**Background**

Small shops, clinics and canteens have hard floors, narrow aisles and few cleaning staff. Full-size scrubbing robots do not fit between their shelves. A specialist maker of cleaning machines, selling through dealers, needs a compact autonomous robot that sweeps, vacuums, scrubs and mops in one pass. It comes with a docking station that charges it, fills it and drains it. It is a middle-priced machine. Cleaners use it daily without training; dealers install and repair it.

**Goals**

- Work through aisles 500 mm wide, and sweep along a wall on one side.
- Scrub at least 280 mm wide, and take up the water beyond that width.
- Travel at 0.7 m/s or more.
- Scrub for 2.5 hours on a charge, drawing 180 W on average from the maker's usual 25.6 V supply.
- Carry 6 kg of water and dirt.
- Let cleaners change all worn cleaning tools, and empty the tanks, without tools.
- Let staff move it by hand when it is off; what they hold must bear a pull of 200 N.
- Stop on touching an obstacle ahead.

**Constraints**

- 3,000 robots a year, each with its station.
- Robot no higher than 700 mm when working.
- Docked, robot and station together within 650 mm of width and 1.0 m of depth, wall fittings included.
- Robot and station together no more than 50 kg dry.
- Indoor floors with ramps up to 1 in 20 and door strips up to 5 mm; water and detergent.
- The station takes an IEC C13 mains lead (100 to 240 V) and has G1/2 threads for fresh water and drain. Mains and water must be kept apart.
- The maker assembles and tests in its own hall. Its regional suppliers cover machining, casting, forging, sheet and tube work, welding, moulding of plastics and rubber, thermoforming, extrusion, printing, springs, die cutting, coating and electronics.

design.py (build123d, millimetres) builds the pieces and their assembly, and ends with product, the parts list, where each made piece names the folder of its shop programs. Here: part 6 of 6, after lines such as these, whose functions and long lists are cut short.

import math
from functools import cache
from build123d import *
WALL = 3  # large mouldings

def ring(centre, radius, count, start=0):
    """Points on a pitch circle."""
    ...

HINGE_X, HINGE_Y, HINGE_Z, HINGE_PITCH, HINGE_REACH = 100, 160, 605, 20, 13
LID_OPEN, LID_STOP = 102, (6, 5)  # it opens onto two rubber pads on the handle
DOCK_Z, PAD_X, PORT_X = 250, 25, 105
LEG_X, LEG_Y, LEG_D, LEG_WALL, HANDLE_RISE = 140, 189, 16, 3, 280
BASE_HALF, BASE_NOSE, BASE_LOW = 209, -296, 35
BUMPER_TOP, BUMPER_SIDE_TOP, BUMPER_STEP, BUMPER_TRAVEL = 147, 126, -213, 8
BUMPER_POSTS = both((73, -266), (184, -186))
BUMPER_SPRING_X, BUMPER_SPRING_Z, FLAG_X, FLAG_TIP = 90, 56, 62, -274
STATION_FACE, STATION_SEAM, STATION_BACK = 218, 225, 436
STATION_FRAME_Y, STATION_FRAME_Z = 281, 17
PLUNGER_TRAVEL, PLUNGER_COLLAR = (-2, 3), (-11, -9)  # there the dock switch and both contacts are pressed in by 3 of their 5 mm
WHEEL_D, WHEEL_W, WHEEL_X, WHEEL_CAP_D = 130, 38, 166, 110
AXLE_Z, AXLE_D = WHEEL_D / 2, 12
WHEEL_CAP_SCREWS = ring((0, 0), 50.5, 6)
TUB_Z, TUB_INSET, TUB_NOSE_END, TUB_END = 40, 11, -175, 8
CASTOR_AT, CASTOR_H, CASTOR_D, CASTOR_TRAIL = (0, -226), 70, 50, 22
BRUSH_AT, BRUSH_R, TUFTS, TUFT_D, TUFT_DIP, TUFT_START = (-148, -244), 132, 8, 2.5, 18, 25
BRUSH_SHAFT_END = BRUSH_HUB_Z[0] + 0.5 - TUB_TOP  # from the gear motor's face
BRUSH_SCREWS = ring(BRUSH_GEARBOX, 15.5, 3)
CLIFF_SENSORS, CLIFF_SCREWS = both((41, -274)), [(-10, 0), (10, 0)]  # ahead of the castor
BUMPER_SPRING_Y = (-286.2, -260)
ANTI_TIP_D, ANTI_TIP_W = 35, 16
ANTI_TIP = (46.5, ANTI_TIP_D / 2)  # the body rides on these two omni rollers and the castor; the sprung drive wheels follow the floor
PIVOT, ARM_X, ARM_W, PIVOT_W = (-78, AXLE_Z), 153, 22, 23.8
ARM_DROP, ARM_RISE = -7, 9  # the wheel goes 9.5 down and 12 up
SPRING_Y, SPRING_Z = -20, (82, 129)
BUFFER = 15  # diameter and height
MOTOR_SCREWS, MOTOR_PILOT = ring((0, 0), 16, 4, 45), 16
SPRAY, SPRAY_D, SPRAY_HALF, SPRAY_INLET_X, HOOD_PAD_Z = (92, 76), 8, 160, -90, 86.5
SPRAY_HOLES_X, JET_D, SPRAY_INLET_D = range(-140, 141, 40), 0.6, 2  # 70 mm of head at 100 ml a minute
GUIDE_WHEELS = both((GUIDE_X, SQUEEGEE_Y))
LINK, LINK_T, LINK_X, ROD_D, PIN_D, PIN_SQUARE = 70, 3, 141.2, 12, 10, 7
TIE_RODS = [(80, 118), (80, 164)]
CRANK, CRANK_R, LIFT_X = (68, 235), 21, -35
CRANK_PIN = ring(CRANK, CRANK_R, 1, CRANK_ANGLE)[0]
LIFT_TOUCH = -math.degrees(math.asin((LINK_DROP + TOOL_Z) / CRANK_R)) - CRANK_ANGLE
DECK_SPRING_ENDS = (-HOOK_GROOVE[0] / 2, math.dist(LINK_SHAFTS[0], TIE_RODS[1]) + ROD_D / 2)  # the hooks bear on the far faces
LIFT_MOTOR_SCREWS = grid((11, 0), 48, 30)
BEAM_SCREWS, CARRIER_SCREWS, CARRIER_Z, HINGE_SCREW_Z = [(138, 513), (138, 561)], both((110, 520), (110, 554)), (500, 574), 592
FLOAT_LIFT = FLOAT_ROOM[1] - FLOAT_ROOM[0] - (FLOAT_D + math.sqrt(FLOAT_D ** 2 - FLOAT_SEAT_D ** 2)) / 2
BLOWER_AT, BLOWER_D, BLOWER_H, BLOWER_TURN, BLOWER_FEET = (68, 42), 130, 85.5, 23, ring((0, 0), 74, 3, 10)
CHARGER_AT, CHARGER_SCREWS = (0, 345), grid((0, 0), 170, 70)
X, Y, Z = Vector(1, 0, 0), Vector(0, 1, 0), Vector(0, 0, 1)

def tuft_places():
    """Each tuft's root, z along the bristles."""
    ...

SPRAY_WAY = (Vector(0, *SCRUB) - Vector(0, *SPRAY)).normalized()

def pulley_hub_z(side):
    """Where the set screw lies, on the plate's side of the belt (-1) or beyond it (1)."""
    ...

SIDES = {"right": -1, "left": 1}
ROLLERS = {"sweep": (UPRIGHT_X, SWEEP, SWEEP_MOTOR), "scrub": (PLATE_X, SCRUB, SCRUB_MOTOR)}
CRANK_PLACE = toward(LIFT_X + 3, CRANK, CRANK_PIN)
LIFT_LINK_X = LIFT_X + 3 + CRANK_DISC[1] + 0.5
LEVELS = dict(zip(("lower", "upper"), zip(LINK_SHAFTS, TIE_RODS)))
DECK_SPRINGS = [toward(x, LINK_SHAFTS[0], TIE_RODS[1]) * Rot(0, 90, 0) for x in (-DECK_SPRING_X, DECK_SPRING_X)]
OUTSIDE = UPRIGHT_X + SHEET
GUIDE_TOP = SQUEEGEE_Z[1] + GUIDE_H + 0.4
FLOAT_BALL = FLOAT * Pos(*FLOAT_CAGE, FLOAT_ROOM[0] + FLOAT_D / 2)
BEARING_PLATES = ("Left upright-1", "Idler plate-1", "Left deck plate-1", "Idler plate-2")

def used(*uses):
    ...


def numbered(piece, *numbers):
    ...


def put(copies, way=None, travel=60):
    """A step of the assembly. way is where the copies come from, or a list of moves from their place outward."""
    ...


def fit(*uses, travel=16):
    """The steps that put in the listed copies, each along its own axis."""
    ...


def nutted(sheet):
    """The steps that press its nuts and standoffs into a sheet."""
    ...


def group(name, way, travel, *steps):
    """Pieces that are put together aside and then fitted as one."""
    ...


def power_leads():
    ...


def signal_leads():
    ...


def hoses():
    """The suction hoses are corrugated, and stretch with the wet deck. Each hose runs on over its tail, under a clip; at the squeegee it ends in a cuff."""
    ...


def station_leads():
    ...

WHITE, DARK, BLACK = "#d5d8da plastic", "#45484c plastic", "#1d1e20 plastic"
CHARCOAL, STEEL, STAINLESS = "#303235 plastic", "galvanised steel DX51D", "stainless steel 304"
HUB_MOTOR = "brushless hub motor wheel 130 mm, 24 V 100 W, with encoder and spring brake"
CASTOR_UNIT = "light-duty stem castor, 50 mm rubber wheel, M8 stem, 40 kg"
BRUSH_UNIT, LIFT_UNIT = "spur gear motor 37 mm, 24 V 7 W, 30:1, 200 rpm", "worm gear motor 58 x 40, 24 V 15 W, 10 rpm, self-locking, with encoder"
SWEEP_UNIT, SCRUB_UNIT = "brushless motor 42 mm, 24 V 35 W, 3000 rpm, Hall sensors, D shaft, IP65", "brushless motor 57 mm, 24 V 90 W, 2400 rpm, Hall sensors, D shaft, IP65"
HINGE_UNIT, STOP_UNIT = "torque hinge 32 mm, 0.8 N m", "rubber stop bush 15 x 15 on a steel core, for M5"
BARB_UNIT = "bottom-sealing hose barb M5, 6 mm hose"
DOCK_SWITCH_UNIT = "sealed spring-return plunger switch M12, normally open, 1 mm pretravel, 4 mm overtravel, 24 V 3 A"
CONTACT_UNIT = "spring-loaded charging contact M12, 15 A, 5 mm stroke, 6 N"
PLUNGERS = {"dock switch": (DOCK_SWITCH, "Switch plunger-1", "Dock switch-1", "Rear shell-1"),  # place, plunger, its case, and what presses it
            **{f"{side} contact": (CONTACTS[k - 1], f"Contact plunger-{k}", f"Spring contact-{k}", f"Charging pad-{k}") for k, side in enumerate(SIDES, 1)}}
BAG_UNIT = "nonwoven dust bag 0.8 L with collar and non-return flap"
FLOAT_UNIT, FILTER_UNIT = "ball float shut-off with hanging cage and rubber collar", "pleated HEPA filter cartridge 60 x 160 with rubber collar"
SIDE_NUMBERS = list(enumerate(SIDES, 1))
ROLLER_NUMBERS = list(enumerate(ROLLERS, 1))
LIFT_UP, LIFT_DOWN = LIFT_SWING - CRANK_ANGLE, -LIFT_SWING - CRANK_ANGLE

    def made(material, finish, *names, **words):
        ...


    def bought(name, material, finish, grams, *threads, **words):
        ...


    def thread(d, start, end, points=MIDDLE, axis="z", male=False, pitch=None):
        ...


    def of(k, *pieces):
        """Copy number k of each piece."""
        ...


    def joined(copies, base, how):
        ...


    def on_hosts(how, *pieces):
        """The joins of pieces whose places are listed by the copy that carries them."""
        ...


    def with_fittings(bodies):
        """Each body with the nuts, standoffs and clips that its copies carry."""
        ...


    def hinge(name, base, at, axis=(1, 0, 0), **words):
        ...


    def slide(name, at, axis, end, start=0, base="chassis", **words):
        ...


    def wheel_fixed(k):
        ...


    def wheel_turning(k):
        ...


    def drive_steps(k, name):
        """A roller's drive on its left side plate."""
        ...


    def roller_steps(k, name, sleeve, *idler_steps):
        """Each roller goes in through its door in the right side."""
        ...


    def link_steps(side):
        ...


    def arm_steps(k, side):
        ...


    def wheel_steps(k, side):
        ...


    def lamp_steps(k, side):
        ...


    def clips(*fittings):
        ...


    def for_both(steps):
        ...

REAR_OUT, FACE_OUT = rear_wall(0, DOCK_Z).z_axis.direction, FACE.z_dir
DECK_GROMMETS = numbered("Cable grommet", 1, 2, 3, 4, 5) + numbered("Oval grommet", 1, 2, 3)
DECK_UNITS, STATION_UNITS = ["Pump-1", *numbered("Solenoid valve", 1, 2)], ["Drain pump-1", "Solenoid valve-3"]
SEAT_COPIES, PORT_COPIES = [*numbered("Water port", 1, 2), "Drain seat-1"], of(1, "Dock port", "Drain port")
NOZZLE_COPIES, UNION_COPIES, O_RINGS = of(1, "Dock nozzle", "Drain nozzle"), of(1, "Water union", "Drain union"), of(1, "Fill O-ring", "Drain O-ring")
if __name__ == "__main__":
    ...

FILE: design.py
    POST_COPIES, VESSELS = numbered("Station post", 1, 2, 3, 4, 5, 6), of(1, "Clean tank", "Waste tank", "Dust box")
    TUFT_COPIES = numbered("Bristle tuft", *range(1, TUFTS + 1))

    product = {
        "name": "Compact floor scrubbing robot with station",
        "yearly": 3000,
        "pieces": {
            **made("PC-ABS", WHITE, "Front shell", "Rear shell", "Top deck", "Lid", "Handle cap"),
            **made("ABS V0", WHITE, "Station cabinet"),
            **made("ABS", DARK, "Bezel", "Sensor panel", "Side recess", "Left skirt", "Right skirt", "Left door", "Right door", "Bumper", "Sweep door", "Lid pull"),
            **made("ABS", CHARCOAL, "Waist band", "Lidar bay"),
            **made("ABS V0", CHARCOAL, "Station tray", "Station front"),
            **made("ABS V0", "#5b5e62 plastic", "Station hatch"),
            **made("ABS", "#b4b7ba plastic", "Wheel cap"),
            **made("ABS", BLACK, "Air duct", "Hose spigot", "Mop carrier", "Belt guard", "Drip tray"),
            **made("PC", "white plastic", "Lamp lens"),
            **made("TPE", DARK, "Service cap"),
            **made("rubber EPDM", "black rubber", "Bumper strip", "Pickup lip", "Sweep apron", "End flap", "Port gasket"),
            **made("PA6-GF30", BLACK, "Chassis tub", "Bearing housing", "Squeegee carrier"),
            **made("acetal (POM)", BLACK, "Brush hub", "Guide wheel"),
            **made("PP", "#a9c4d6 plastic", "Clean tank", "Clean lid"),
            **made("PP", "#8b8f93 plastic", "Waste tank", "Waste lid", "Dust box", "Dust lid", "Tank grip", "Dust grip"),
            **made("acrylic", "#b9bcbf plastic", "Camera disc"),
            **made("rubber NR", "#3a3a3a rubber", "Front blade", "Rear blade", "End blade"),
            **made("foam", "black foam", "Waste gasket", "Dust gasket", "Blower gasket", "Battery pad"),
            **made("felt", "grey felt", "Mop pad"),
            **made(STEEL, "zinc steel", "Battery tray", "Battery strap", "Battery gate", "Lift bracket", "Tank shelf", "Bulkhead", "Station frame"),
            **made("aluminium 5052-H32", "aluminium", "Side frame", "Rear beam", "Station brace"),
            **made("steel DC01", "black paint", "Main deck"),
            **made("mild steel S235", "black paint", "Left upright", "Right upright", "Spring bracket", "Handle carrier"),
            **made(STAINLESS, "stainless steel", "Left deck plate", "Right deck plate", "Idler plate", "Parallel link", "Lift link", "Spray tube", "Grit ledge", "Bumper spring", "Deck spring"),
            **made("stainless steel 303", "stainless steel", "Pivot rod", "Tie rod", "Link shaft", "Drive dog", "Idler dog"),
            **made("aluminium A380", "aluminium", "Wheel arm"),
            **made("aluminium 6061-T6", "aluminium", "Crank"),
            **made("aluminium 6063-T6", "aluminium", "Sweep core", "Scrub core"),
            **made("aluminium 6063-T6", "black anodised aluminium", "Roller hood", "Handle bar", "Handle leg"),
            **made("brass C360", "nickel", "Charging pad", "Dock nozzle", "Drain nozzle"),
            **made("spring steel", "spring steel", "Wheel spring"),
            **made("FR4", "green", "Power board", "Controller board", "Lamp board", "Station board"),

            "Wheel stator": bought(HUB_MOTOR, "steel", "copper", 620),
            "Wheel encoder": bought(HUB_MOTOR, "FR4", "green", 6),
            "Wheel brake": bought(HUB_MOTOR, "steel", "zinc steel", 85),
            "Wheel magnet ring": bought(HUB_MOTOR, "steel", "nickel", 145),
            "Wheel shell": bought(HUB_MOTOR, "aluminium", "black paint", 305, thread(3, WHEEL_W, WHEEL_W - 7, WHEEL_CAP_SCREWS)),
            "Wheel cover": bought(HUB_MOTOR, "aluminium", "black paint", 105),
            "Wheel bearing inner": bought(HUB_MOTOR, "steel", "steel", 7),  # 6001
            "Wheel bearing outer": bought(HUB_MOTOR, "steel", "steel", 15),
            "Wheel seal": bought(HUB_MOTOR, "rubber NBR", "black rubber", 2),
            "Tyre": bought(HUB_MOTOR, "polyurethane rubber", "#3b3d40 rubber", 165),
            "Castor head": bought(CASTOR_UNIT, "zinc steel", "zinc steel", 34, thread(8, 0, 15, male=True)),
            "Castor fork": bought(CASTOR_UNIT, "zinc steel", "black paint", 57),
            "Castor wheel": bought(CASTOR_UNIT, "rubber", "#3b3d40 rubber", 32),
            "Anti-tip roller": bought("double-row omni wheel 35 x 16, 15 kg, plain bore for an 8 mm pin", "PA6", BLACK, 22),
            "Roller pin": bought(f"shoulder screw ISO 7379 8 x {ANTI_TIP_W}, M6", "stainless steel", "stainless steel", 14, thread(6, 0, -11, male=True)),
            "Arm stop": bought(STOP_UNIT, "steel", "zinc steel", 6.5),
            "Stop sleeve": bought(STOP_UNIT, "rubber NR", "black rubber", 1.8),
            "Brush motor": bought(BRUSH_UNIT, "steel", "zinc steel", 153, thread(3, 0, 4, BRUSH_SCREWS)),
            "Brush motor shaft": bought(BRUSH_UNIT, "steel", "steel", 6, thread(3, BRUSH_SHAFT_END, BRUSH_SHAFT_END + 7)),
            "Lift motor": bought(LIFT_UNIT, "steel", "zinc steel", 390, thread(4, 0, -7, LIFT_MOTOR_SCREWS)),
            "Lift motor shaft": bought(LIFT_UNIT, "steel", "steel", 19),
            "Sweep motor": bought(SWEEP_UNIT, "steel", "black paint", 340, thread(4, 0, -7, MOTOR_SCREWS)),
            "Sweep rotor": bought(SWEEP_UNIT, "steel", "steel", 110),
            "Scrub motor": bought(SCRUB_UNIT, "steel", "black paint", 600, thread(4, 0, -7, MOTOR_SCREWS)),
            "Scrub rotor": bought(SCRUB_UNIT, "steel", "steel", 250),
            "Roller pulley": bought("toothed belt pulley 42-3M-09, 8 mm bore", "aluminium", "aluminium", 45, thread(4, 4, 10, [(0, pulley_hub_z(1))], "x")),
            "Motor pulley": bought("toothed belt pulley 14-3M-09, 5 mm bore, one flange", "aluminium", "aluminium", 5.5, thread(3, 2.5, 6, [(0, pulley_hub_z(-1))], "x")),
            "Belt": bought("timing belt HTD 255-3M-9, endless, 85 teeth", "rubber", "black rubber", 6, flexible=True),
            "Roller bearing inner": {"bought": "BEARING 608"},  # stainless and sealed on both sides
            "Roller bearing outer": {"bought": "BEARING 608"},
            "Roller seal": bought("rotary shaft seal 12 x 19 x 3, NBR", "rubber NBR", "black rubber", 1.3),
            "Circlip": bought("shaft circlip DIN 471 8 x 0.8, groove 7.6 x 0.9", "spring steel", "blackened spring steel", 0.24, flexible=True),
            "Bristle tuft": bought("bundle of nylon bristles, 2.5 mm, with wire anchor", "nylon bristles", "#c8cacb plastic", 0.6, flexible=True),
            "Sweep bristles": bought("nylon bristle sleeve with chevron rows, for a 36 mm core", "nylon bristles", BLACK, 115),  # drawn as the floor bends its tips
            "Scrub sleeve": bought("microfibre roller sleeve 70 x 36", "microfibre fabric", "grey fabric", 130),
            "Battery": bought("LiFePO4 battery pack 25.6 V 20 Ah, 60 A peak, with BMS protection and thermistor", "ABS", "#24415f plastic", 5000),
            "Blower": bought("brushless bypass vacuum blower 24 V 200 W 15 kPa, with driver", "aluminium", "aluminium", 950),
            "Dust fan": bought("brushless through-flow vacuum fan 46 mm, 24 V 100 W 8 kPa, with driver", "aluminium", "aluminium", 130),
            "Pump": bought("diaphragm pump 24 V 8 W", "PP", BLACK, 150),
            "Drain pump": bought("self-priming diaphragm waste pump 24 V 20 W, 5 L/min, duckbill valves, 12 mm hose", "PP", BLACK, 350),
            "Solenoid valve": bought("solenoid valve 24 V 4 W, normally closed, 6 mm hose", "PP", "white plastic", 70),
            "Tank valve": bought("self-closing push-in tank valve with strainer", "rubber EPDM", "black rubber", 3),
            "Water port": bought("self-closing panel water coupling M12, 6 mm hose", "acetal", BLACK, 5, thread(12, 0, -16, male=True)),
            "Dock port": bought("self-closing docking coupling M22 x 1.5 with guide cone, for an 8 mm O-ring spigot, 6 mm hose", "acetal", BLACK, 19, thread(22, 0, -14, male=True, pitch=1.5)),
            "Drain valve": bought("self-closing push-in tank valve, 10 mm bore", "rubber EPDM", "black rubber", 4),
            "Drain seat": bought("panel water coupling M20 x 1.5, 10 mm bore, 12 mm hose", "acetal", BLACK, 6, thread(20, 0, -16, male=True, pitch=1.5)),

            "Drain port": bought("self-closing docking coupling M22 x 1.5 with guide cone, for a 16 mm O-ring spigot, 12 mm hose", "acetal", BLACK, 14, thread(22, 0, -14, male=True, pitch=1.5)),
            "Fill O-ring": {"bought": "ORING 5.8x1.5", "material": "rubber EPDM"},
            "Drain O-ring": {"bought": "ORING 13.8x1.5", "material": "rubber EPDM"},
            "Nozzle washer": bought("penny washer 16.2 x 40 x 1", "stainless steel", "stainless steel", 8),
            "Nut M16": bought("lock nut M16 x 1.5", "brass", "nickel", 9, thread(16, 0, 5, pitch=1.5)),
            "Nut M20": bought("lock nut M20 x 1.5", "PA6", BLACK, 1.5, thread(20, 0, 5, pitch=1.5)),
            "Drain clip": bought("stepless ear clip for 12 mm hose", "stainless steel", "stainless steel", 2.5),
            "Drain union": bought("bulkhead union G1/2, 12 mm hose", "brass", "brass", 60, thread(21, 0, 22, male=True, pitch=1.814)),
            "Pressure reducer": bought("in-line pressure reducer G1/2, 1.5 bar, with 2 L/min flow limiter and check valve", "brass", "nickel", 130, thread(21, 0, 13, pitch=1.814)),
            "Nozzle grommet": bought("soft diaphragm grommet for a 32 mm hole, 3 mm panel", "rubber EPDM", "black rubber", 4),
            "Hose clip": bought("stepless ear clip for 6 mm hose", "stainless steel", "stainless steel", 1.2),
            "Suction clip": bought("stepless ear clip for 28 mm suction hose", "stainless steel", "stainless steel", 6),
            "Hose cuff": bought("push-on cuff for 28 mm suction hose", "rubber EPDM", "black rubber", 12),
            "Inlet seal": bought(BARB_UNIT, "rubber EPDM", "black rubber", 0.03),
            "Exhaust elbow": bought("moulded hose elbow 29 mm, 90 degrees", "rubber EPDM", "black rubber", 55),
            "Water union": bought("bulkhead union G1/2, 6 mm hose", "brass", "brass", 55, thread(21, 0, 22, male=True, pitch=1.814)),
            "Union nut": bought("back nut G1/2", "brass", "brass", 10, thread(21, 0, 5, pitch=1.814)),
            "Hose barb": bought(BARB_UNIT, "brass", "nickel", 5, thread(5, 0, -5, male=True)),
            "Tube plug": bought("ribbed tube plug for 8 x 1 tube", "LDPE", BLACK, 0.3),
            "Float valve": bought(FLOAT_UNIT, "PP", "white plastic", 30),
            "Float ball": bought(FLOAT_UNIT, "PP", "white plastic", 8),
            "Debris sock": bought("1 mm mesh strainer sock with elastic collar", "nylon fabric", "white fabric", 6),
            "Float collar": bought(FLOAT_UNIT, "rubber EPDM", "black rubber", 1.5),
            "Air filter": bought(FILTER_UNIT, "paper", "white", 60),
            "Filter collar": bought(FILTER_UNIT, "rubber EPDM", "black rubber", 1.8),
            "Dust bag": bought(BAG_UNIT, "fabric", "white fabric", 20),
            "Bag flap": bought(BAG_UNIT, "rubber EPDM", "black rubber", 1.5),
            "Motor driver": bought("dual brushless motor driver 24 V 2 x 15 A, CAN", "aluminium", "black anodised aluminium", 230),
            "Computer": bought("navigation computer 12 V 20 W with IMU, Wi-Fi and 4G", "aluminium", "black anodised aluminium", 420),
            "Speaker": bought("speaker 40 mm, 8 ohm 3 W", "ABS", BLACK, 35),
            "Lidar": bought("planar lidar 5 V 2 W", "PC", "#111214 plastic", 130, thread(3, 0, 6, ring((0, 0), 22, 3, 90))),
            "Line laser": bought("line laser module 5 V 0.3 W", "aluminium", "#111214 plastic", 14, thread(3, 0, 6, [(0, -3)])),
            "Depth camera": bought("depth camera, USB 5 V 2.5 W", "aluminium", "#111214 plastic", 60),
            "Floor camera": bought("depth and colour camera, USB 5 V 3 W", "aluminium", "#111214 plastic", 80),
            "Top camera": bought("upward camera module, USB 5 V 1 W", "ABS", "#111214 plastic", 15),
            "Side sensor": bought("time-of-flight depth sensor, USB 5 V 1.5 W", "ABS", "#111214 plastic", 35),
            "Cliff sensor": bought("infrared cliff sensor 5 V 0.15 W, open collector", "ABS", BLACK, 5, thread(3, 0, 5, CLIFF_SCREWS)),
            "Fork sensor": bought("slotted optical switch, 11 mm deep, 5 V 0.1 W, open collector", "PC", BLACK, 2),
            "Home switch": bought("self-adhesive reed switch, 0.1 A", "ABS", BLACK, 3),
            "Display": bought("7 inch touch display with cover glass, 5 V 3 W", "glass", "#08090a plastic", 290),
            "Rear camera": bought("wide-angle panel camera M22 x 1.5, USB 5 V 1 W", "ABS", "#111214 plastic", 14, thread(22, 0, -16, male=True, pitch=1.5)),
            "Rear cliff sensor": bought("time-of-flight floor sensor M22 x 1.5, beam 45 degrees down, 5 V 0.15 W, open collector", "ABS", BLACK, 10, thread(22, 0, -16, male=True, pitch=1.5)),
            "Infrared link": bought("infrared serial transceiver M12, 5 V 0.1 W", "ABS", BLACK, 4, thread(12, 0, -16, male=True)),
            "Dock switch": bought(DOCK_SWITCH_UNIT, "brass", "nickel", 18, thread(12, 0, -20, male=True)),
            "Switch plunger": bought(DOCK_SWITCH_UNIT, "stainless steel", "stainless steel", 4),
            "Dock buffer": bought("self-adhesive rubber foot 20 x 5", "rubber", "black rubber", 2),
            "Sonar": bought("self-adhesive MEMS ultrasonic proximity sensor with horn, 1.2 m, 5 V 0.03 W, open collector", "ABS", BLACK, 4),
            "Brake release": bought("latching push button switch for a 22 mm hole, IP65, two NO contacts, 24 V 3 A", "PA6", BLACK, 25, thread(22, 0, -14, male=True, pitch=1.5)),
            "Dock target": bought("self-adhesive retro-reflective marker 60 x 60", "PET", "white plastic", 2),
            "Inlet boot": bought("insulating boot for an IEC C14 inlet", "rubber EPDM", "black rubber", 7),
            "Stop button": bought("short-body latching emergency stop switch for a 22 mm hole, two NC contacts", "PA6", "red plastic", 45, thread(22, 0, -14, male=True, pitch=1.5)),
            "Ring nut": bought("ring nut M22 x 1.5", "PA6", BLACK, 2, thread(22, 0, 6, pitch=1.5)),
            "Main switch": {"bought": "SWITCH rocker"},
            "Charging socket": {"bought": "JACK 5.5x2.1"},
            "Spring contact": bought(CONTACT_UNIT, "brass", "gold", 16, thread(12, 0, -20, male=True)),
            "Contact plunger": bought(CONTACT_UNIT, "brass", "gold", 6),
            "Charger": bought("enclosed battery charger 100-240 V, 29.2 V 10 A, with fuse and a 24 V 2 A auxiliary output", "aluminium", "aluminium", 1100, thread(4, 0, 8, CHARGER_SCREWS)),
            "Mains inlet": bought("snap-in mains inlet IEC C14", "PA6", BLACK, 12),
            "Earth washer": bought("serrated lock washer DIN 6798 A 4.3", "zinc steel", "zinc steel", 0.1),
            "Earth terminal": bought("crimp ring terminal M4, 2.5 mm2", "copper", "tin", 0.8),
            "Station post": bought("hexagon spacer M4 x 60, tapped both ends", "zinc steel", "zinc steel", 20, thread(4, 0, STATION_FRAME_Y - STATION_FACE - WALL)),
            "Hinge foot": bought(HINGE_UNIT, "stainless steel", "blackened steel", 13),
            "Hinge leaf": bought(HINGE_UNIT, "stainless steel", "blackened steel", 12),
            "Bush": bought("flanged polymer bush 10 x 12 x 7", "acetal", "#55585a plastic", 0.6),
            "Link bush": bought("polymer clip bearing for a 12 mm shaft, 3 mm sheet", "acetal", "#55585a plastic", 0.3, flexible=True),
            "Cable grommet": bought("cable grommet for an 18 mm hole, 2 mm panel", "rubber EPDM", "black rubber", 1.2),
            "Oval grommet": bought("oval cable grommet 24 x 34, 2 mm panel", "rubber EPDM", "black rubber", 2.2),
            "Edge guard": bought("rubber edge profile for 2 mm sheet, 340 long", "rubber EPDM", "black rubber", 7),
            "Level sensor": bought("self-adhesive capacitive level sensor 5 V 0.03 W, potted, open collector", "ABS", BLACK, 6),
            "Leg bush": bought("polymer clip bearing for a 16 mm shaft, 2 mm sheet", "acetal", "#55585a plastic", 0.3, flexible=True),
            "Friction sleeve": bought("closed-cell foam grip tube 13 x 26, cut to length", "foam", "black foam", 3),
            "Leg detent": bought("snap button spring clip for a 10 mm tube bore, domed 5 mm button", "spring steel", "zinc steel", 1.5, flexible=True),
            "Lid stop": bought("self-adhesive rubber foot 6 x 5", "rubber", "black rubber", 0.2),
            "Buffer": bought("rubber buffer mount 15 x 15 M4, 6 mm stud and tapped hole", "rubber", "black rubber", 7.5, thread(4, 0, -6, male=True), thread(4, BUFFER, BUFFER - 5)),
            "Stop pin": bought("spring pin ISO 8752 4 x 24", "spring steel", "blackened steel", 1.5),
            "Crank pin": bought("shoulder screw ISO 7379 6 x 4, M5", "steel", "blackened steel", 4.5, thread(5, 0, -6, male=True)),
            "Thumb screw": bought("knurled thumb screw DIN 464 M4 x 8", "stainless steel", "blackened steel", 8, thread(4, 0, -8, male=True)),
            "Washer M3": bought("large washer ISO 7093 M3", "stainless steel", "stainless steel", 0.35),
            "Washer M4": bought("large washer ISO 7093 M4", "stainless steel", "blackened steel", 0.8),
            "Bumper washer": bought("penny washer 4.3 x 16 x 1", "stainless steel", "blackened steel", 1.5),
            "Washer M5": bought("large washer ISO 7093 M5", "stainless steel", "stainless steel", 1.5),
            "Washer M6": bought("large washer ISO 7093 M6", "stainless steel", "stainless steel", 2.8),
            "Castor washer": bought("large washer ISO 7093 M8", "stainless steel", "stainless steel", 6.2),
            # Machine, set and shoulder screws come with a thread-locking patch, and clinch nuts for stainless sheet are the hardened kind
            **{name: {"bought": size, "material": STAINLESS} for name, size in {
                **{f"Screw {size}": f"ISO7380 {size}" for size in ("M3x6", "M4x6", "M4x8", "M4x10", "M5x8", "M5x10", "M5x20")},
                "Large tapping screw": "TAPPING 3.5x9.5", "Small tapping screw": "TAPPING 2.9x9.5", "Axle set screw": "ISO4026 M5x6",
                "Crank set screw": "ISO4026 M4x6", "Roller pulley screw": "ISO4026 M4x6", "Motor pulley screw": "ISO4026 M3x3",
                "Nut M6": "ISO4032 M6", "Roller nut": "ISO4032 M6", "Nut M12": "ISO4035 M12", "Castor nut": "ISO7040 M8"}.items()},
            **{name: {"bought": size} for name, size in {
                "Insert": "INSERT M4x6", "Standoff": "STANDOFF M3x8", "Guard post": "STANDOFF M4x25", "Clinch nut M4": "CLINCH M4", "Clinch nut M5": "CLINCH M5",
                "Magnet": "MAGNET 8x3", "Socket nut": "ISO4035 M8x1", "Earth stud": "STUD M4x12", "Earth nut": "ISO4032 M4"}.items()},
        },
        "bodies": with_fittings({
            "chassis": ["Chassis tub-1"],
            **{f"{side} arm": [f"Wheel arm-{k}", *wheel_fixed(k), *used(f"{side} arm bushes", f"{side} axle")] for k, side in SIDE_NUMBERS},
            **{f"{side} wheel": [*wheel_turning(k), f"Wheel cap-{k}", *used(f"{side} wheel cap")] for k, side in SIDE_NUMBERS},
            **{f"{side} anti-tip roller": [f"Anti-tip roller-{k}"] for k, side in SIDE_NUMBERS},
            "float": ["Float ball-1"],
            "castor": ["Castor fork-1"],
            "castor wheel": ["Castor wheel-1"],
            "side brush": ["Brush motor shaft-1", "Brush hub-1", *TUFT_COPIES, *used("brush washer", "brush hub")],
            **{f"{name} roller": [f"{name.title()} core-1", sleeve, *of(k, "Drive dog", "Idler dog", "Roller pulley", "Roller pulley screw"),
                                  *[copy for n in (2 * k - 1, 2 * k) for copy in of(n, "Roller bearing inner", "Circlip")]]
               for (k, name), sleeve in zip(ROLLER_NUMBERS, ("Sweep bristles-1", "Scrub sleeve-1"))},
            **{f"{name} rotor": [f"{name.title()} rotor-1", *of(k, "Motor pulley", "Motor pulley screw")] for k, name in ROLLER_NUMBERS},
            "lift": of(1, "Lift motor shaft", "Crank", "Crank set screw", "Crank pin") + used("home magnet"),
            "lift link": of(1, "Lift link", "Link bush"),
            **{f"{name} links": [f"Link shaft-{k}", *numbered("Parallel link", k, k + 2), *used(*[f"{side} {name} {use}" for side in SIDES for use in ("link", "bush")])]
               for k, name in enumerate(LEVELS, 1)},
            "wet deck": [*of(1, "Left deck plate", "Right deck plate", "Roller hood", "Spray tube", "Tube plug", "Hose barb", "Inlet seal", "Tie rod", "Scrub motor",
                             "Squeegee carrier", "Front blade", "Rear blade", "End blade", "Mop carrier", "Mop pad"),
                         *of(2, "Tube plug", "Tie rod", "Idler plate", "Belt", "Belt guard", "End blade"),
                         *[copy for n in (3, 4) for copy in of(n, "Bearing housing", "Roller bearing outer", "Roller seal")],
                         *used("scrub drive housing", "scrub idler housing", "scrub motor", "scrub guard", "scrub idler plate", "right hood", "left hood", "right tie rods", "left tie rods",
                               "squeegee", "mop", "squeegee inserts", "mop inserts", "guide wheels")],
            **{f"{side} guide wheel": [f"Guide wheel-{k}"] for k, side in SIDE_NUMBERS},
            "bumper": [*of(1, "Bumper", "Bumper strip", "Sweep door"), *used("sweep seat magnets", "sweep door magnets"),
                       *[copy for k, side in SIDE_NUMBERS for copy in of(k, "Lamp lens", "Lamp board") + used(f"{side} lamp")]],
            "handle": ["Handle bar-1", *[copy for k in (1, 2) for copy in of(k, "Handle leg", "Handle cap", "Stop pin", "Leg detent", "Lid stop")]],
            "lid": ["Lid-1", "Lid pull-1", *numbered("Hinge leaf", 1, 2), *used("hinge leaves")],
            "station": [*of(1, "Station tray", "Station frame", "Station cabinet", "Station front", "Station hatch", "Station board", "Charger", "Mains inlet", "Inlet boot",
                            "Earth stud", "Earth washer", "Earth terminal", "Earth nut", "Dock switch", "Dock target", "Pressure reducer"),
                        "Infrared link-2", "Level sensor-4", *STATION_UNITS, *POST_COPIES, *NOZZLE_COPIES, *O_RINGS, *UNION_COPIES,
                        *[copy for k in (1, 2) for copy in of(k, "Station brace", "Nozzle grommet", "Nozzle washer", "Spring contact", "Dock buffer", "Union nut")],
                        *used("station units", "charger", "station posts", "dock posts", "braces", "station board", "station front", "station cabinet", "station frame",
                              "station nuts", "nozzle nuts")],
            **{name: [moving] for name, (_, moving, _, _) in PLUNGERS.items()},
        }),
        "joins": [
            *on_hosts("press", "Clinch nut M4", "Clinch nut M5", "Standoff", "Guard post", "Hose cuff"), *on_hosts("clamp", "Hose clip", "Drain clip", "Suction clip"),
            *joined(of(1, "Pickup lip", "Sweep apron"), "Chassis tub-1", "glue"), ["End flap-1", "Idler plate-1", "glue"], ["End flap-2", "Left upright-1", "glue"],
            *joined(used("sweep seat magnets"), "Bumper-1", "glue"), *joined(used("sweep door magnets"), "Sweep door-1", "glue"),
            *[[*pair, "magnet"] for pair in zip(used("sweep door magnets"), used("sweep seat magnets"))],
            *joined(numbered("Sonar", 1, 2), "Lidar bay-1", "glue"), *joined(numbered("Dock buffer", 1, 2), "Station front-1", "glue"), ["Level sensor-4", "Station tray-1", "glue"],
            ["Battery pad-1", "Battery strap-1", "glue"], ["Brush hub-1", "Brush motor shaft-1", "press"],
            *joined(TUFT_COPIES, "Brush hub-1", "press"),  # each is driven in on a wire anchor
            *[join for k, side in SIDE_NUMBERS for join in (
                *joined(used(f"{side} arm bushes"), f"Wheel arm-{k}", "press"), *joined(used(f"{side} upright bushes"), f"{side.title()} upright-1", "press"),
                *joined(used(f"{side} lower bush"), f"Parallel link-{2 * k - 1}", "press"), *joined(used(f"{side} upper bush"), f"Parallel link-{2 * k}", "press"),
                *joined(numbered("Parallel link", k, k + 2), f"Link shaft-{k}", "press"),
                [f"Handle leg-{k}", "Handle bar-1", "weld"], [f"Stop pin-{k}", f"Handle leg-{k}", "press"], *joined(of(k, "Handle cap", "Lid stop"), "Handle bar-1", "glue"),
                *joined(numbered("Leg bush", k, k + 2), "Handle carrier-1", "snap"), [f"Leg detent-{k}", f"Handle leg-{k}", "snap"],
                [f"Lamp lens-{k}", "Bumper-1", "glue"], [f"Tube plug-{k}", "Spray tube-1", "press"], [f"End blade-{k}", "Squeegee carrier-1", "glue"],
                [f"Nozzle grommet-{k}", "Station front-1", "snap"], [NOZZLE_COPIES[k - 1], f"Nozzle grommet-{k}", "press"],
                *joined(used(f"{side} skirt magnets"), f"{side.title()} skirt-1", "glue"), *joined(used(f"{side} door magnets"), f"{side.title()} door-1", "glue"),
                *[[*pair, "magnet"] for pair in zip(used(f"{side} door magnets"), used(f"{side} skirt magnets"))])],
            *[join for n, (plate, shaft) in enumerate(zip(BEARING_PLATES, of(1, "Drive dog", "Idler dog") + of(2, "Drive dog", "Idler dog")), 1)
              for join in ([f"Roller seal-{n}", plate, "press"], [f"Roller bearing outer-{n}", f"Bearing housing-{n}", "press"], [f"Roller bearing inner-{n}", shaft, "press"])],
            ["Sweep bristles-1", "Sweep core-1", "glue"], ["Scrub sleeve-1", "Scrub core-1", "glue"],
            *joined(of(1, "Front blade", "Rear blade"), "Squeegee carrier-1", "clamp"),  # pushed into grooves that are narrower than the rubber
            *joined(used("squeegee inserts"), "Squeegee carrier-1", "press"), *joined(used("mop inserts"), "Mop carrier-1", "press"),  # knurled and set hot
            ["Mop pad-1", "Mop carrier-1", "glue"],  # it clings to a glued hook tape
            ["Link bush-1", "Lift link-1", "snap"], [*used("home magnet"), "Crank-1", "glue"], ["Home switch-1", "Lift bracket-1", "glue"],
            *joined(VESSELS, "Drip tray-1", "rests"), ["Clean lid-1", "Clean tank-1", "rests"],
            *[[bar, vessel, "weld"] for bar, vessel in zip(("Tank grip-1", "Tank grip-2", "Dust grip-1"), VESSELS)],  # on a hot plate
            ["Waste gasket-1", "Waste tank-1", "rests"], ["Dust gasket-1", "Dust box-1", "rests"],  # drawn as the vacuum pulls these lids down
            ["Waste gasket-1", "Waste lid-1", "press"], ["Dust gasket-1", "Dust lid-1", "press"],  # stretched on
            ["Blower gasket-1", "Air duct-1", "glue"], ["Exhaust elbow-1", "Blower-1", "press"], *joined(numbered("Port gasket", 1, 2, 3, 4), "Drip tray-1", "glue"),
            *joined([*of(1, "Air duct", "Drip tray"), *numbered("Hose spigot", 1, 2)], "Tank shelf-1", "glue"),  # sealant round the air ports
            *joined(numbered("Tank valve", 1, 2), "Clean tank-1", "press"), *joined(of(1, "Drain valve", "Float collar", "Debris sock"), "Waste tank-1", "press"),
            *joined(of(1, "Filter collar", "Dust bag"), "Dust box-1", "press"),
            ["Camera disc-1", "Top deck-1", "glue"], ["Lid pull-1", "Lid-1", "glue"], ["Display-1", "Bezel-1", "glue"],
            *joined(numbered("Cable grommet", 6, 7), "Handle carrier-1", "snap"), ["Side recess-1", "Front shell-1", "glue"], ["Bumper strip-1", "Bumper-1", "glue"],
            ["Main switch-1", "Right skirt-1", "snap"], ["Service cap-1", "Right skirt-1", "press"], *joined(DECK_GROMMETS, "Main deck-1", "snap"),
            *joined(numbered("Edge guard", 1, 2), "Tank shelf-1", "snap"),
            ["Level sensor-1", "Drip tray-1", "glue"], *joined(numbered("Level sensor", 2, 3), "Rear beam-1", "glue"),
            ["Station hatch-1", "Station cabinet-1", "glue"],  # the access cover is bonded shut, and the whole cabinet comes off for service
            ["Mains inlet-1", "Station frame-1", "snap"],
            ["Inlet boot-1", "Mains inlet-1", "press"], ["Dock target-1", "Station front-1", "glue"],
            ["Earth stud-1", "Station frame-1", "press"],  # self-clinching, with a flush head
        ],
        "joints": [
            *[joint for side, s in SIDES.items() for joint in (
                hinge(f"{side} arm", "chassis", (s * ARM_X, *PIVOT), range=[ARM_DROP, ARM_RISE]),  # it drops only where the floor falls away under it
                hinge(f"{side} wheel", f"{side} arm", (s * (WHEEL_X + WHEEL_W / 2), 0, AXLE_Z)),
                hinge(f"{side} anti-tip roller", "chassis", (s * (OUTSIDE + ANTI_TIP_W / 2), *ANTI_TIP)))],
            hinge("castor", "chassis", (*CASTOR_AT, CASTOR_H - 5), Z),
            hinge("castor wheel", "castor", (0, CASTOR_AT[1] - CASTOR_TRAIL, CASTOR_D / 2)),
            hinge("side brush", "chassis", (*BRUSH_AT, TUB_Z), Z),
            hinge("lift", "chassis", (LIFT_X, *CRANK), range=[LIFT_DOWN, LIFT_UP]),  # with the deck down the crank runs on, its pin free in the link's slot
            hinge("lift link", "lift", (LIFT_LINK_X, *CRANK_PIN)),
            *[hinge(f"{name} links", "chassis", (0, *shaft)) for name, (shaft, _) in LEVELS.items()],
            hinge("wet deck", "lower links", (0, *TIE_RODS[0])),
            *[hinge(f"{name} {part}", base, (ROLLERS[name][0], *at)) for name, base in (("sweep", "chassis"), ("scrub", "wet deck"))
              for part, at in zip(("roller", "rotor"), ROLLERS[name][1:])],
            *[hinge(f"{side} guide wheel", "wet deck", (*at, GUIDE_TOP), Z) for side, at in zip(SIDES, GUIDE_WHEELS)],
            slide("bumper", (0, BUMPER_POSTS[0][1], BASE_LOW), Y, BUMPER_TRAVEL),
            slide("float", FLOAT_BALL.position, Z, FLOAT_LIFT, holds_by="load"),
            slide("handle", (LEG_X, LEG_Y, CARRIER_Z[0]), Z, HANDLE_RISE, holds_by=["Friction sleeve-1", "Handle leg-1"]),
            hinge("lid", "chassis", (0, HINGE_Y, HINGE_Z), -X, range=[0, LID_OPEN], holds_by=["Hinge foot-1", "Hinge leaf-1"]),
            slide("station", (PORT_X, STATION_FACE, DOCK_Z), Y, 700, comes_out=True, after={"lift": LIFT_UP}),  # the station is screwed to the floor and the robot drives off
            *[slide(name, place.position, -Y, PLUNGER_TRAVEL[1], PLUNGER_TRAVEL[0], "station") for name, (place, *_) in PLUNGERS.items()],
        ],
        "stops": [
            *[{"joint": f"{side} arm", "at": at, "between": [f"Wheel arm-{k}", buffer]} for k, side in SIDE_NUMBERS
              for at, buffer in zip((ARM_DROP, ARM_RISE), numbered("Stop sleeve", 2 * k - 1, 2 * k))],
            *[{"joint": "bumper", "at": at, "between": ["Bumper-1", "Chassis tub-1"]} for at in (0, BUMPER_TRAVEL)],
            *[{"joint": "float", "at": at, "between": ["Float ball-1", "Float valve-1"]} for at in (0, FLOAT_LIFT)],
            {"joint": "handle", "at": 0, "between": ["Handle leg-1", "Main deck-1"]},
            {"joint": "handle", "at": HANDLE_RISE, "between": ["Stop pin-1", "Leg bush-1"]},
            {"joint": "station", "at": 0, "between": ["Dock buffer-1", "Waist band-1"]},
            *[{"joint": name, "at": at, "between": [moving, case]} for name, (_, moving, case, _) in PLUNGERS.items() for at in PLUNGER_TRAVEL],
            {"joint": "lid", "at": 0, "between": ["Lid-1", "Front shell-1"]},
            {"joint": "lid", "at": LID_OPEN, "between": ["Lid-1", "Lid stop-1"]},
        ],
        "followers": [{"joint": name, "between": [moving, presser], "toward": 1} for name, (_, moving, _, presser) in PLUNGERS.items()],
        "loops": [{"between": [body, "wet deck"], "at": [x + LINK_T / 2, *TIE_RODS[1]], "axis": [1, 0, 0]} for body, x in (("upper links", LINK_X), ("lift link", LIFT_LINK_X))],
        "couples": [{"follows": f"{name} rotor", "drive": f"{name} roller", "between": of(k, "Motor pulley", "Roller pulley"), "belt": f"Belt-{k}"} for k, name in ROLLER_NUMBERS],
        "rolls": {"along": [0, -1, 0], "wheels": [["right wheel", "Tyre-1"], ["left wheel", "Tyre-2"], ["castor wheel", "Castor wheel-1"],
                                                  *[[f"{side} anti-tip roller", f"Anti-tip roller-{k}"] for k, side in SIDE_NUMBERS]]},
        "springs": [spring for k, (side, s) in enumerate(SIDES.items(), 1) for spring in (
            {"copy": f"Wheel spring-{k}", "from": [f"{side} arm", [s * ARM_X, SPRING_Y, SPRING_Z[0]]], "to": ["chassis", [s * ARM_X, SPRING_Y, SPRING_Z[1]]]},
            {"copy": f"Bumper spring-{k}", **{end: [body, [s * BUMPER_SPRING_X, y, BUMPER_SPRING_Z]] for end, body, y in zip(("from", "to"), ("bumper", "chassis"), BUMPER_SPRING_Y)}},
            {"copy": f"Deck spring-{k}", **{end: [body, list((DECK_SPRINGS[k - 1] * Pos(0, 0, z)).position)]
                                            for end, body, z in zip(("from", "to"), ("lower links", "wet deck"), DECK_SPRING_ENDS)}})],
        "bends": [[tuft, "Sweep bristles-1"] for tuft in TUFT_COPIES]
        + [[f"Leg detent-{k}", other] for k in (1, 2) for other in ("Handle carrier-1", *numbered("Leg bush", k, k + 2))],
        # The controller keeps to 0.5 m/s2, and to 0.1 m/s within 0.3 m of anything that its sensors see; the sonars hear glass at 1.2 m, and slowing from 0.83 m/s takes 0.7 m.
        "drives": [
            *[{"joint": f"{side} wheel", "by": of(k, "Wheel stator", "Wheel shell"), "rated": 3, "peak": 8, "speed": 732, "brake": True} for k, side in SIDE_NUMBERS],
            {"joint": "side brush", "by": of(1, "Brush motor", "Brush motor shaft"), "rated": 0.18, "peak": 0.65, "speed": 1200},
            {"joint": "sweep roller", "by": of(1, "Sweep motor", "Sweep rotor"), "rated": 0.3, "peak": 0.9, "speed": 6000},
            {"joint": "scrub roller", "by": of(1, "Scrub motor", "Scrub rotor"), "rated": 1, "peak": 2.5, "speed": 4800},
            {"joint": "lift", "by": of(1, "Lift motor", "Lift motor shaft"), "rated": 3.5, "peak": 7, "speed": 60},
        ],
        "tools": [{"on": "Clean tank-1", "at": [-96, 38, 460], "payload_kg": 6}],
        # Battery rail, 25.6 V, 50 A with every peak at once, 60 A from the pack: charged from the pads (29.2 V, 10 A) or the socket (3 A) through diodes and a 15 A fuse.
        # Wheel rail, 25 A fuse, two relays in series, one on each contact of the stop button:
        #   wheel driver (2 x 10 A peak; phases, Hall sensors, encoder and brake in one lead through each axle, whose brake pair runs on to the power board).
        # Brakes, 2 x 0.2 A, closed without power: fed through the stop button and switched by the controller. The release button feeds them straight from the pack (2 A fuse),
        #   so that the robot can be wheeled when it is off or stopped; the controller sees that, and keeps the relays open.
        # Tool rail, 28 A peak, 35 A fuse, a third relay on the stop button: roller driver (sweep 4 A, scrub 10 A peak; 20 A fuse), blower (8 A; 10 A fuse)
        #   and dust fan (4 A; 5 A fuse), both with speed lines from the controller, and behind a 4 A fuse on the controller: lift bridge (with encoder), side brush, feed pump, 2 valves.
        #   The side brush is stopped after 1 s over 0.5 A on its shunt, and has a resettable 0.4 A fuse of its own.
        # Precharge: a fourth relay, which needs both stop contacts and the controller, feeds 22 ohm through a resettable 0.2 A fuse (3.5 W at most for good).
        #   After a reset on the display the controller checks that the rails are dead (no relay welded), precharges for 0.5 s, pulls the relays in and drops the precharge.
        # Logic rail, 25.6 V, 2.7 A, 4 A fuse, behind the main switch, which also feeds the relays' coils: the controller makes 12 V 5 A for the computer and lamps (3.3 A at most),
        #   and 5 V 1 A for itself, lasers, home switch, and six cliff, two bumper, two ultrasonic and three level sensors (open collectors, pulled up to 3.3 V).
        #   The computer feeds display, speaker, lidar, cameras and the infrared link. CAN links computer, controller and drivers.
        #   With a tenth of the charge left the controller switches the computer off, which keeps 50 Wh for the brake release.
        # Station: mains from the inlet to the fused charger; earth to the frame's stud and on to the charger. The charger's 24 V feeds the station board, and through the dock switch
        #   the contact relay, fill valve and drain pump. Each runs only while the robot asks for it over the infrared link.
        #   Filling ends at the tank's full sensor, or once it has replaced what the feed pump drew, and after 140 s (4.7 L of the tank's 4.95) at the latest.
        #   What still overflows falls into the basin (2.3 L), whose own sensor shuts the valve at 1.3 L without either microcontroller.
        "cables": [*power_leads(), *signal_leads(), *hoses(), *station_leads()],
        "order": [
            put("Chassis tub-1"), put("Grit ledge-1", -Z), *fit("grit ledge"), put(of(1, "Pickup lip", "Sweep apron"), -Z),
            put(of(1, "Castor head", "Castor fork", "Castor wheel"), -Z, 90), put("Castor washer-1", Z, 20), put("Castor nut-1", Z, 20),
            put(of(1, "Brush motor", "Brush motor shaft"), Z), put(numbered("Cliff sensor", 1, 2, 3, 4) + numbered("Fork sensor", 1, 2), Z), *fit("brush motor", "cliff sensors", "fork sensors"),
            *group("left upright", [X * 28, Z * 110], 0, *nutted("Left upright-1"), *fit("left upright bushes"), put("End flap-2", -X, 30), *drive_steps(1, "sweep")), put("Pivot rod-1", -X, 340),
            *group("right upright", [-X * 34, Z * 12, -X * 60], 0, *nutted("Right upright-1"), *fit("right upright bushes")), *fit("tub"), *clips("Chassis tub-1"),
            *group("battery tray", Z, 110, *nutted("Battery tray-1")), *fit("battery tray"), *for_both(arm_steps), *fit("pivot", "spring brackets"), *fit("stop screws", travel=24),
            put(numbered("Link shaft", 1, 2), X, 320), *link_steps("right"), put("Tie rod-1", X, 340), put("Tie rod-2", X, 340),
            *group("lift link", X, 200, put("Lift link-1"), put("Link bush-1", -X, 15)), *link_steps("left"),
            put(numbered("Deck spring", 1, 2), DECK_SPRINGS[0].y_axis.direction, 20),
            *group("left deck plate", X, 120, *nutted("Left deck plate-1"), *drive_steps(2, "scrub")), *fit("left tie rods"),
            *group("hood", -X, 340, put("Roller hood-1"), *group("spray tube", X, 340, put("Spray tube-1"), put("Tube plug-1", -X, 15), put("Tube plug-2", X, 15)),
                   put(of(1, "Hose barb", "Inlet seal"), Z, 20), *clips("Hose barb-1")),
            *fit("left hood"), *group("right deck plate", -X, 60, *nutted("Right deck plate-1")), *fit("right tie rods", "right hood"), *for_both(wheel_steps),
            *group("battery strap", Z, 100, put("Battery strap-1"), put("Battery pad-1", -Z, 90)), *fit("battery strap"),
            *group("main deck", Z, 130, *nutted("Main deck-1"), put(DECK_GROMMETS, -Z, 15), put(PORT_COPIES, Y, 40), *fit("port nuts", travel=30), *clips(*PORT_COPIES)), *fit("main deck"),
            put("Battery-1", -Y, 290), put("Battery gate-1", [-Y * 15, Z * 25, -Y * 110]), *fit("battery gate"),
            *group("lidar bay", [-Z * 3, -Y * 130], 0, put("Lidar bay-1"), put(["Lidar-1", *numbered("Line laser", 1, 2)], Z, 120), *fit("lidar", "lasers"), put(numbered("Sonar", 1, 2), Y, 20)), *fit("lidar bay"),
            put(numbered("Bumper spring", 1, 2), Z, 20),
            *group("bumper", [-Z * 4, -Y * 270], 0, put("Bumper-1"), put("Bumper strip-1", -Z, 30), *fit("sweep seat magnets"), *for_both(lamp_steps)), *fit("bumper"),
            *group("lift", Z, 80, put("Lift bracket-1"), put(of(1, "Lift motor", "Lift motor shaft"), -X), *fit("lift motor"), put("Home switch-1", X, 20),
                   *group("crank", X, 20, put("Crank-1"), *fit("home magnet")), put("Crank set screw-1", CRANK_PLACE.y_axis.direction, 12)),
            *fit("lift bracket"), put("Crank pin-1", X, 20),
            put([*DECK_UNITS, *numbered("Motor driver", 1, 2), "Power board-1"], Z), *fit("deck units", "power board", "blower mounts"), *clips(*DECK_UNITS),
            *group("blower", Z, 60, put("Blower-1"), put("Exhaust elbow-1", Y.rotate(Axis.Z, BLOWER_TURN), 30)), *fit("blower"),
            *group("left skirt", X, 40, put("Left skirt-1"), *fit("left skirt magnets")),
            *group("right skirt", -X, 50, put("Right skirt-1"), *fit("right skirt magnets"), put(of(1, "Main switch", "Charging socket"), -X, 35), put("Socket nut-1", X, 20)),
            *fit("skirts"), *[step for k, side in SIDE_NUMBERS for step in group(f"{side} frame", Z, 60, *nutted(f"Side frame-{k}"))], *fit("side frames"),
            put("Waist band-1", Y, 400), *fit("band"),
            *group("bulkhead", -Y, 80, *nutted("Bulkhead-1"), put(of(1, "Depth camera", "Floor camera"), Y), *fit("cameras"), put("Sensor panel-1", -Y), *fit("sensor panel"),
                   *group("face", FACE_OUT, 40, put("Bezel-1"), put("Display-1", FACE_OUT, 30)), *fit("bezel")), *fit("bulkhead feet", travel=120),
            *group("shelf", [Z * 40, Y * 460], 0, *nutted("Tank shelf-1"), put(numbered("Edge guard", 1, 2), -Z, 15), put("Drip tray-1", Z, 30), put(numbered("Port gasket", 1, 2, 3, 4), Z, 15),
                   put(SEAT_COPIES, Z, 40), *fit("seat nuts", travel=30), *clips(*SEAT_COPIES, "Drip tray-1"),
                   put([*of(1, "Air duct", "Dust fan"), *numbered("Hose spigot", 1, 2)], -Z), *fit("duct"), *clips(*numbered("Hose spigot", 1, 2)), put("Blower gasket-1", -Z, 20),
                   put(of(1, "Controller board", "Computer", "Speaker", "Level sensor"), Z), *fit("controller board", "shelf units")), *fit("shelf", "bulkhead"),
            put("Side sensor-1", -X, 30), *fit("side sensor"), *group("rear beam", Y, 60, *nutted("Rear beam-1"), put(numbered("Level sensor", 2, 3), -Y)),
            *group("handle", Z, 430, put("Handle carrier-1"), put(numbered("Leg bush", 1, 2) + numbered("Cable grommet", 6, 7), -Z, 20), put(numbered("Leg bush", 3, 4), Z, 20),
                   put(numbered("Friction sleeve", 1, 2), Y, 40), *group("handle frame", Z, 420, put("Handle bar-1"), put(numbered("Handle leg", 1, 2), -Z, 20)),
                   put(numbered("Leg detent", 1, 2), -Z, 100), put("Stop pin-1", -X, 30), put("Stop pin-2", X, 30)),
            *fit("rear beam", "handle carrier"),
            *group("rear shell", Y, 150, put("Rear shell-1"),
                   put([*of(1, "Stop button", "Brake release", "Rear camera", "Infrared link"), *numbered("Charging pad", 1, 2), *numbered("Rear cliff sensor", 1, 2)], REAR_OUT),
                   *fit("ring nuts", "link nut", "pad washers", "pad nuts", travel=45)), *fit("rear shell", "rear wall"),
            *group("front shell", -Y, 450, put("Front shell-1"), put("Side recess-1", -X, 50)), *fit("front shell"),
            put("Handle cap-1", -X, 30), put("Handle cap-2", X, 30), put(numbered("Lid stop", 1, 2), -Y, 10),
            *group("top deck", Z, 40, put("Top deck-1"), put("Camera disc-1", Z, 10), put("Top camera-1", -Z, 30), *fit("top camera")), *fit("top deck"),
            *group("clean tank", Z, 320, put("Clean tank-1"), put(numbered("Tank valve", 1, 2), -Z, 30), put("Tank grip-1", Z, 40), put("Clean lid-1", Z, 30)),
            *group("waste tank", Z, 320, put("Waste tank-1"), put("Tank grip-2", Z, 40), put("Drain valve-1", -Z, 30),
                   put(of(1, "Float valve", "Float collar", "Float ball"), Z, 110), put("Debris sock-1", Z, 110),
                   *group("waste lid", Z, 70, put("Waste lid-1"), put("Waste gasket-1", -Z, 70))),
            *group("dust box", Z, 320, put("Dust box-1"), put("Dust grip-1", Z, 40), put(of(1, "Air filter", "Filter collar"), Z, 250), put(of(1, "Dust bag", "Bag flap"), Z, 250),
                   *group("dust lid", Z, 30, put("Dust lid-1"), put("Dust gasket-1", -Z, 30))),
            *group("lid", Z, 40, put("Lid-1"), put("Lid pull-1", -Z, 20), *[put(of(k, "Hinge foot", "Hinge leaf"), -Z, 30) for k in (1, 2)], *fit("hinge leaves")), *fit("hinge feet"),
            *roller_steps(1, "sweep", "Sweep bristles-1", put("End flap-1", X, 20)), *roller_steps(2, "scrub", "Scrub sleeve-1"),
            *group("sweep door", -X, 40, put("Sweep door-1"), *fit("sweep door magnets")),
            *group("squeegee", Y, 120, put("Squeegee carrier-1"), *fit("squeegee inserts"), put(of(1, "Front blade", "Rear blade") + numbered("End blade", 1, 2), -Z, 40),
                   put(numbered("Guide wheel", 1, 2), Z, 20), *fit("guide wheels"), *fit("Squeegee carrier-1", travel=20)), *fit("squeegee"),
            *group("mop", Y, 50, put("Mop carrier-1"), *fit("mop inserts"), put("Mop pad-1", -Z, 20)), *fit("mop"),
            *[step for side, s in SIDES.items() for step in group(f"{side} door", X * s, 40, put(f"{side.title()} door-1"), put(used(f"{side} door magnets"), X * -s, 10))],
            put("Service cap-1", -X, 20),
            *group("side brush", -Z, 40, put("Brush hub-1"), *[put(tuft, place.z_axis.direction, 20) for tuft, place in zip(TUFT_COPIES, tuft_places())]),
            *fit("brush washer", "brush hub"),
            # The finished robot lifts its wet deck and backs into the station
            *group("station", [Y * 14.3, -Z * 28, Y * 300], 0, put("Station tray-1"), put("Level sensor-4", [Y * 3, -Z * 35]),
                   *group("station frame", Z, 60, *nutted("Station frame-1"), put("Earth stud-1", Y, 20)), *fit("station frame"),
                   put("Mains inlet-1", Y, 40), put("Inlet boot-1", -Y, 30), *[put(copy, -Y, 15) for copy in of(1, "Earth washer", "Earth terminal", "Earth nut")],
                   put(UNION_COPIES, -Y, 26), put(numbered("Union nut", 1, 2), Y, 30), put([*STATION_UNITS, *numbered("Station brace", 1, 2)], Z), *fit("station units", "braces"),
                   *clips(*STATION_UNITS, *UNION_COPIES), put("Charger-1", Y), *fit("charger"), put(["Station board-1", *POST_COPIES], -Y), *fit("station board", "station posts", "dock posts"),
                   *group("station front", [Z * 20, -Y * 80], 0, put("Station front-1"), put(numbered("Nozzle grommet", 1, 2), -Y, 15), put(numbered("Nozzle washer", 1, 2), -Y, 15),
                          put([*NOZZLE_COPIES, *numbered("Dock buffer", 1, 2), "Dock target-1", "Infrared link-2"], -Y, 40), put(O_RINGS, -Y, 15),
                          *[put([case, moving], -Y, 40) for _, moving, case, _ in PLUNGERS.values()],
                          *fit("station nuts", "nozzle nuts", travel=35), *clips(*NOZZLE_COPIES)),
                   *fit("station front"), *group("station cabinet", Y, 240, put("Station cabinet-1"), put("Station hatch-1", -X, 20)), *fit("station cabinet"), put("Pressure reducer-1", Y, 20)),
        ],
        "show": [
            {"move": {"lift": LIFT_UP}, "seconds": 1.5},
            {"move": {"roll": 250, "station": 250}, "seconds": 1},
            {"move": {"lift": LIFT_TOUCH}, "seconds": 2.1},
            {"move": {"roll": 700, "station": 700, "side brush": 1440, "sweep roller": 2880, "scrub roller": 2880}, "seconds": 2.5, "steady": True},
        ],
        # Scrubbing takes 180 W of the pack's 512 Wh: blower at part speed 75, scrub roller 45, wheels 20, feed pump and valve 8, computer and sensors 32.
        "spec": {"grams": 39000, "volts": 25.6, "watts": 180, "run_hours": 2.5,
                 "loads": [{"joint": "handle", "newtons": 200}],
                 "flows": [{"of": "water", "bar": 0.5, "in": [SPRAY_INLET_X, SPRAY[0], HOOD_PAD_Z + 12], "bore": JET_D,
                            "out": list(Vector(SPRAY_HOLES_X[-1], *SPRAY) + SPRAY_WAY * (SPRAY_D / 2 - 0.5))}]},
    }
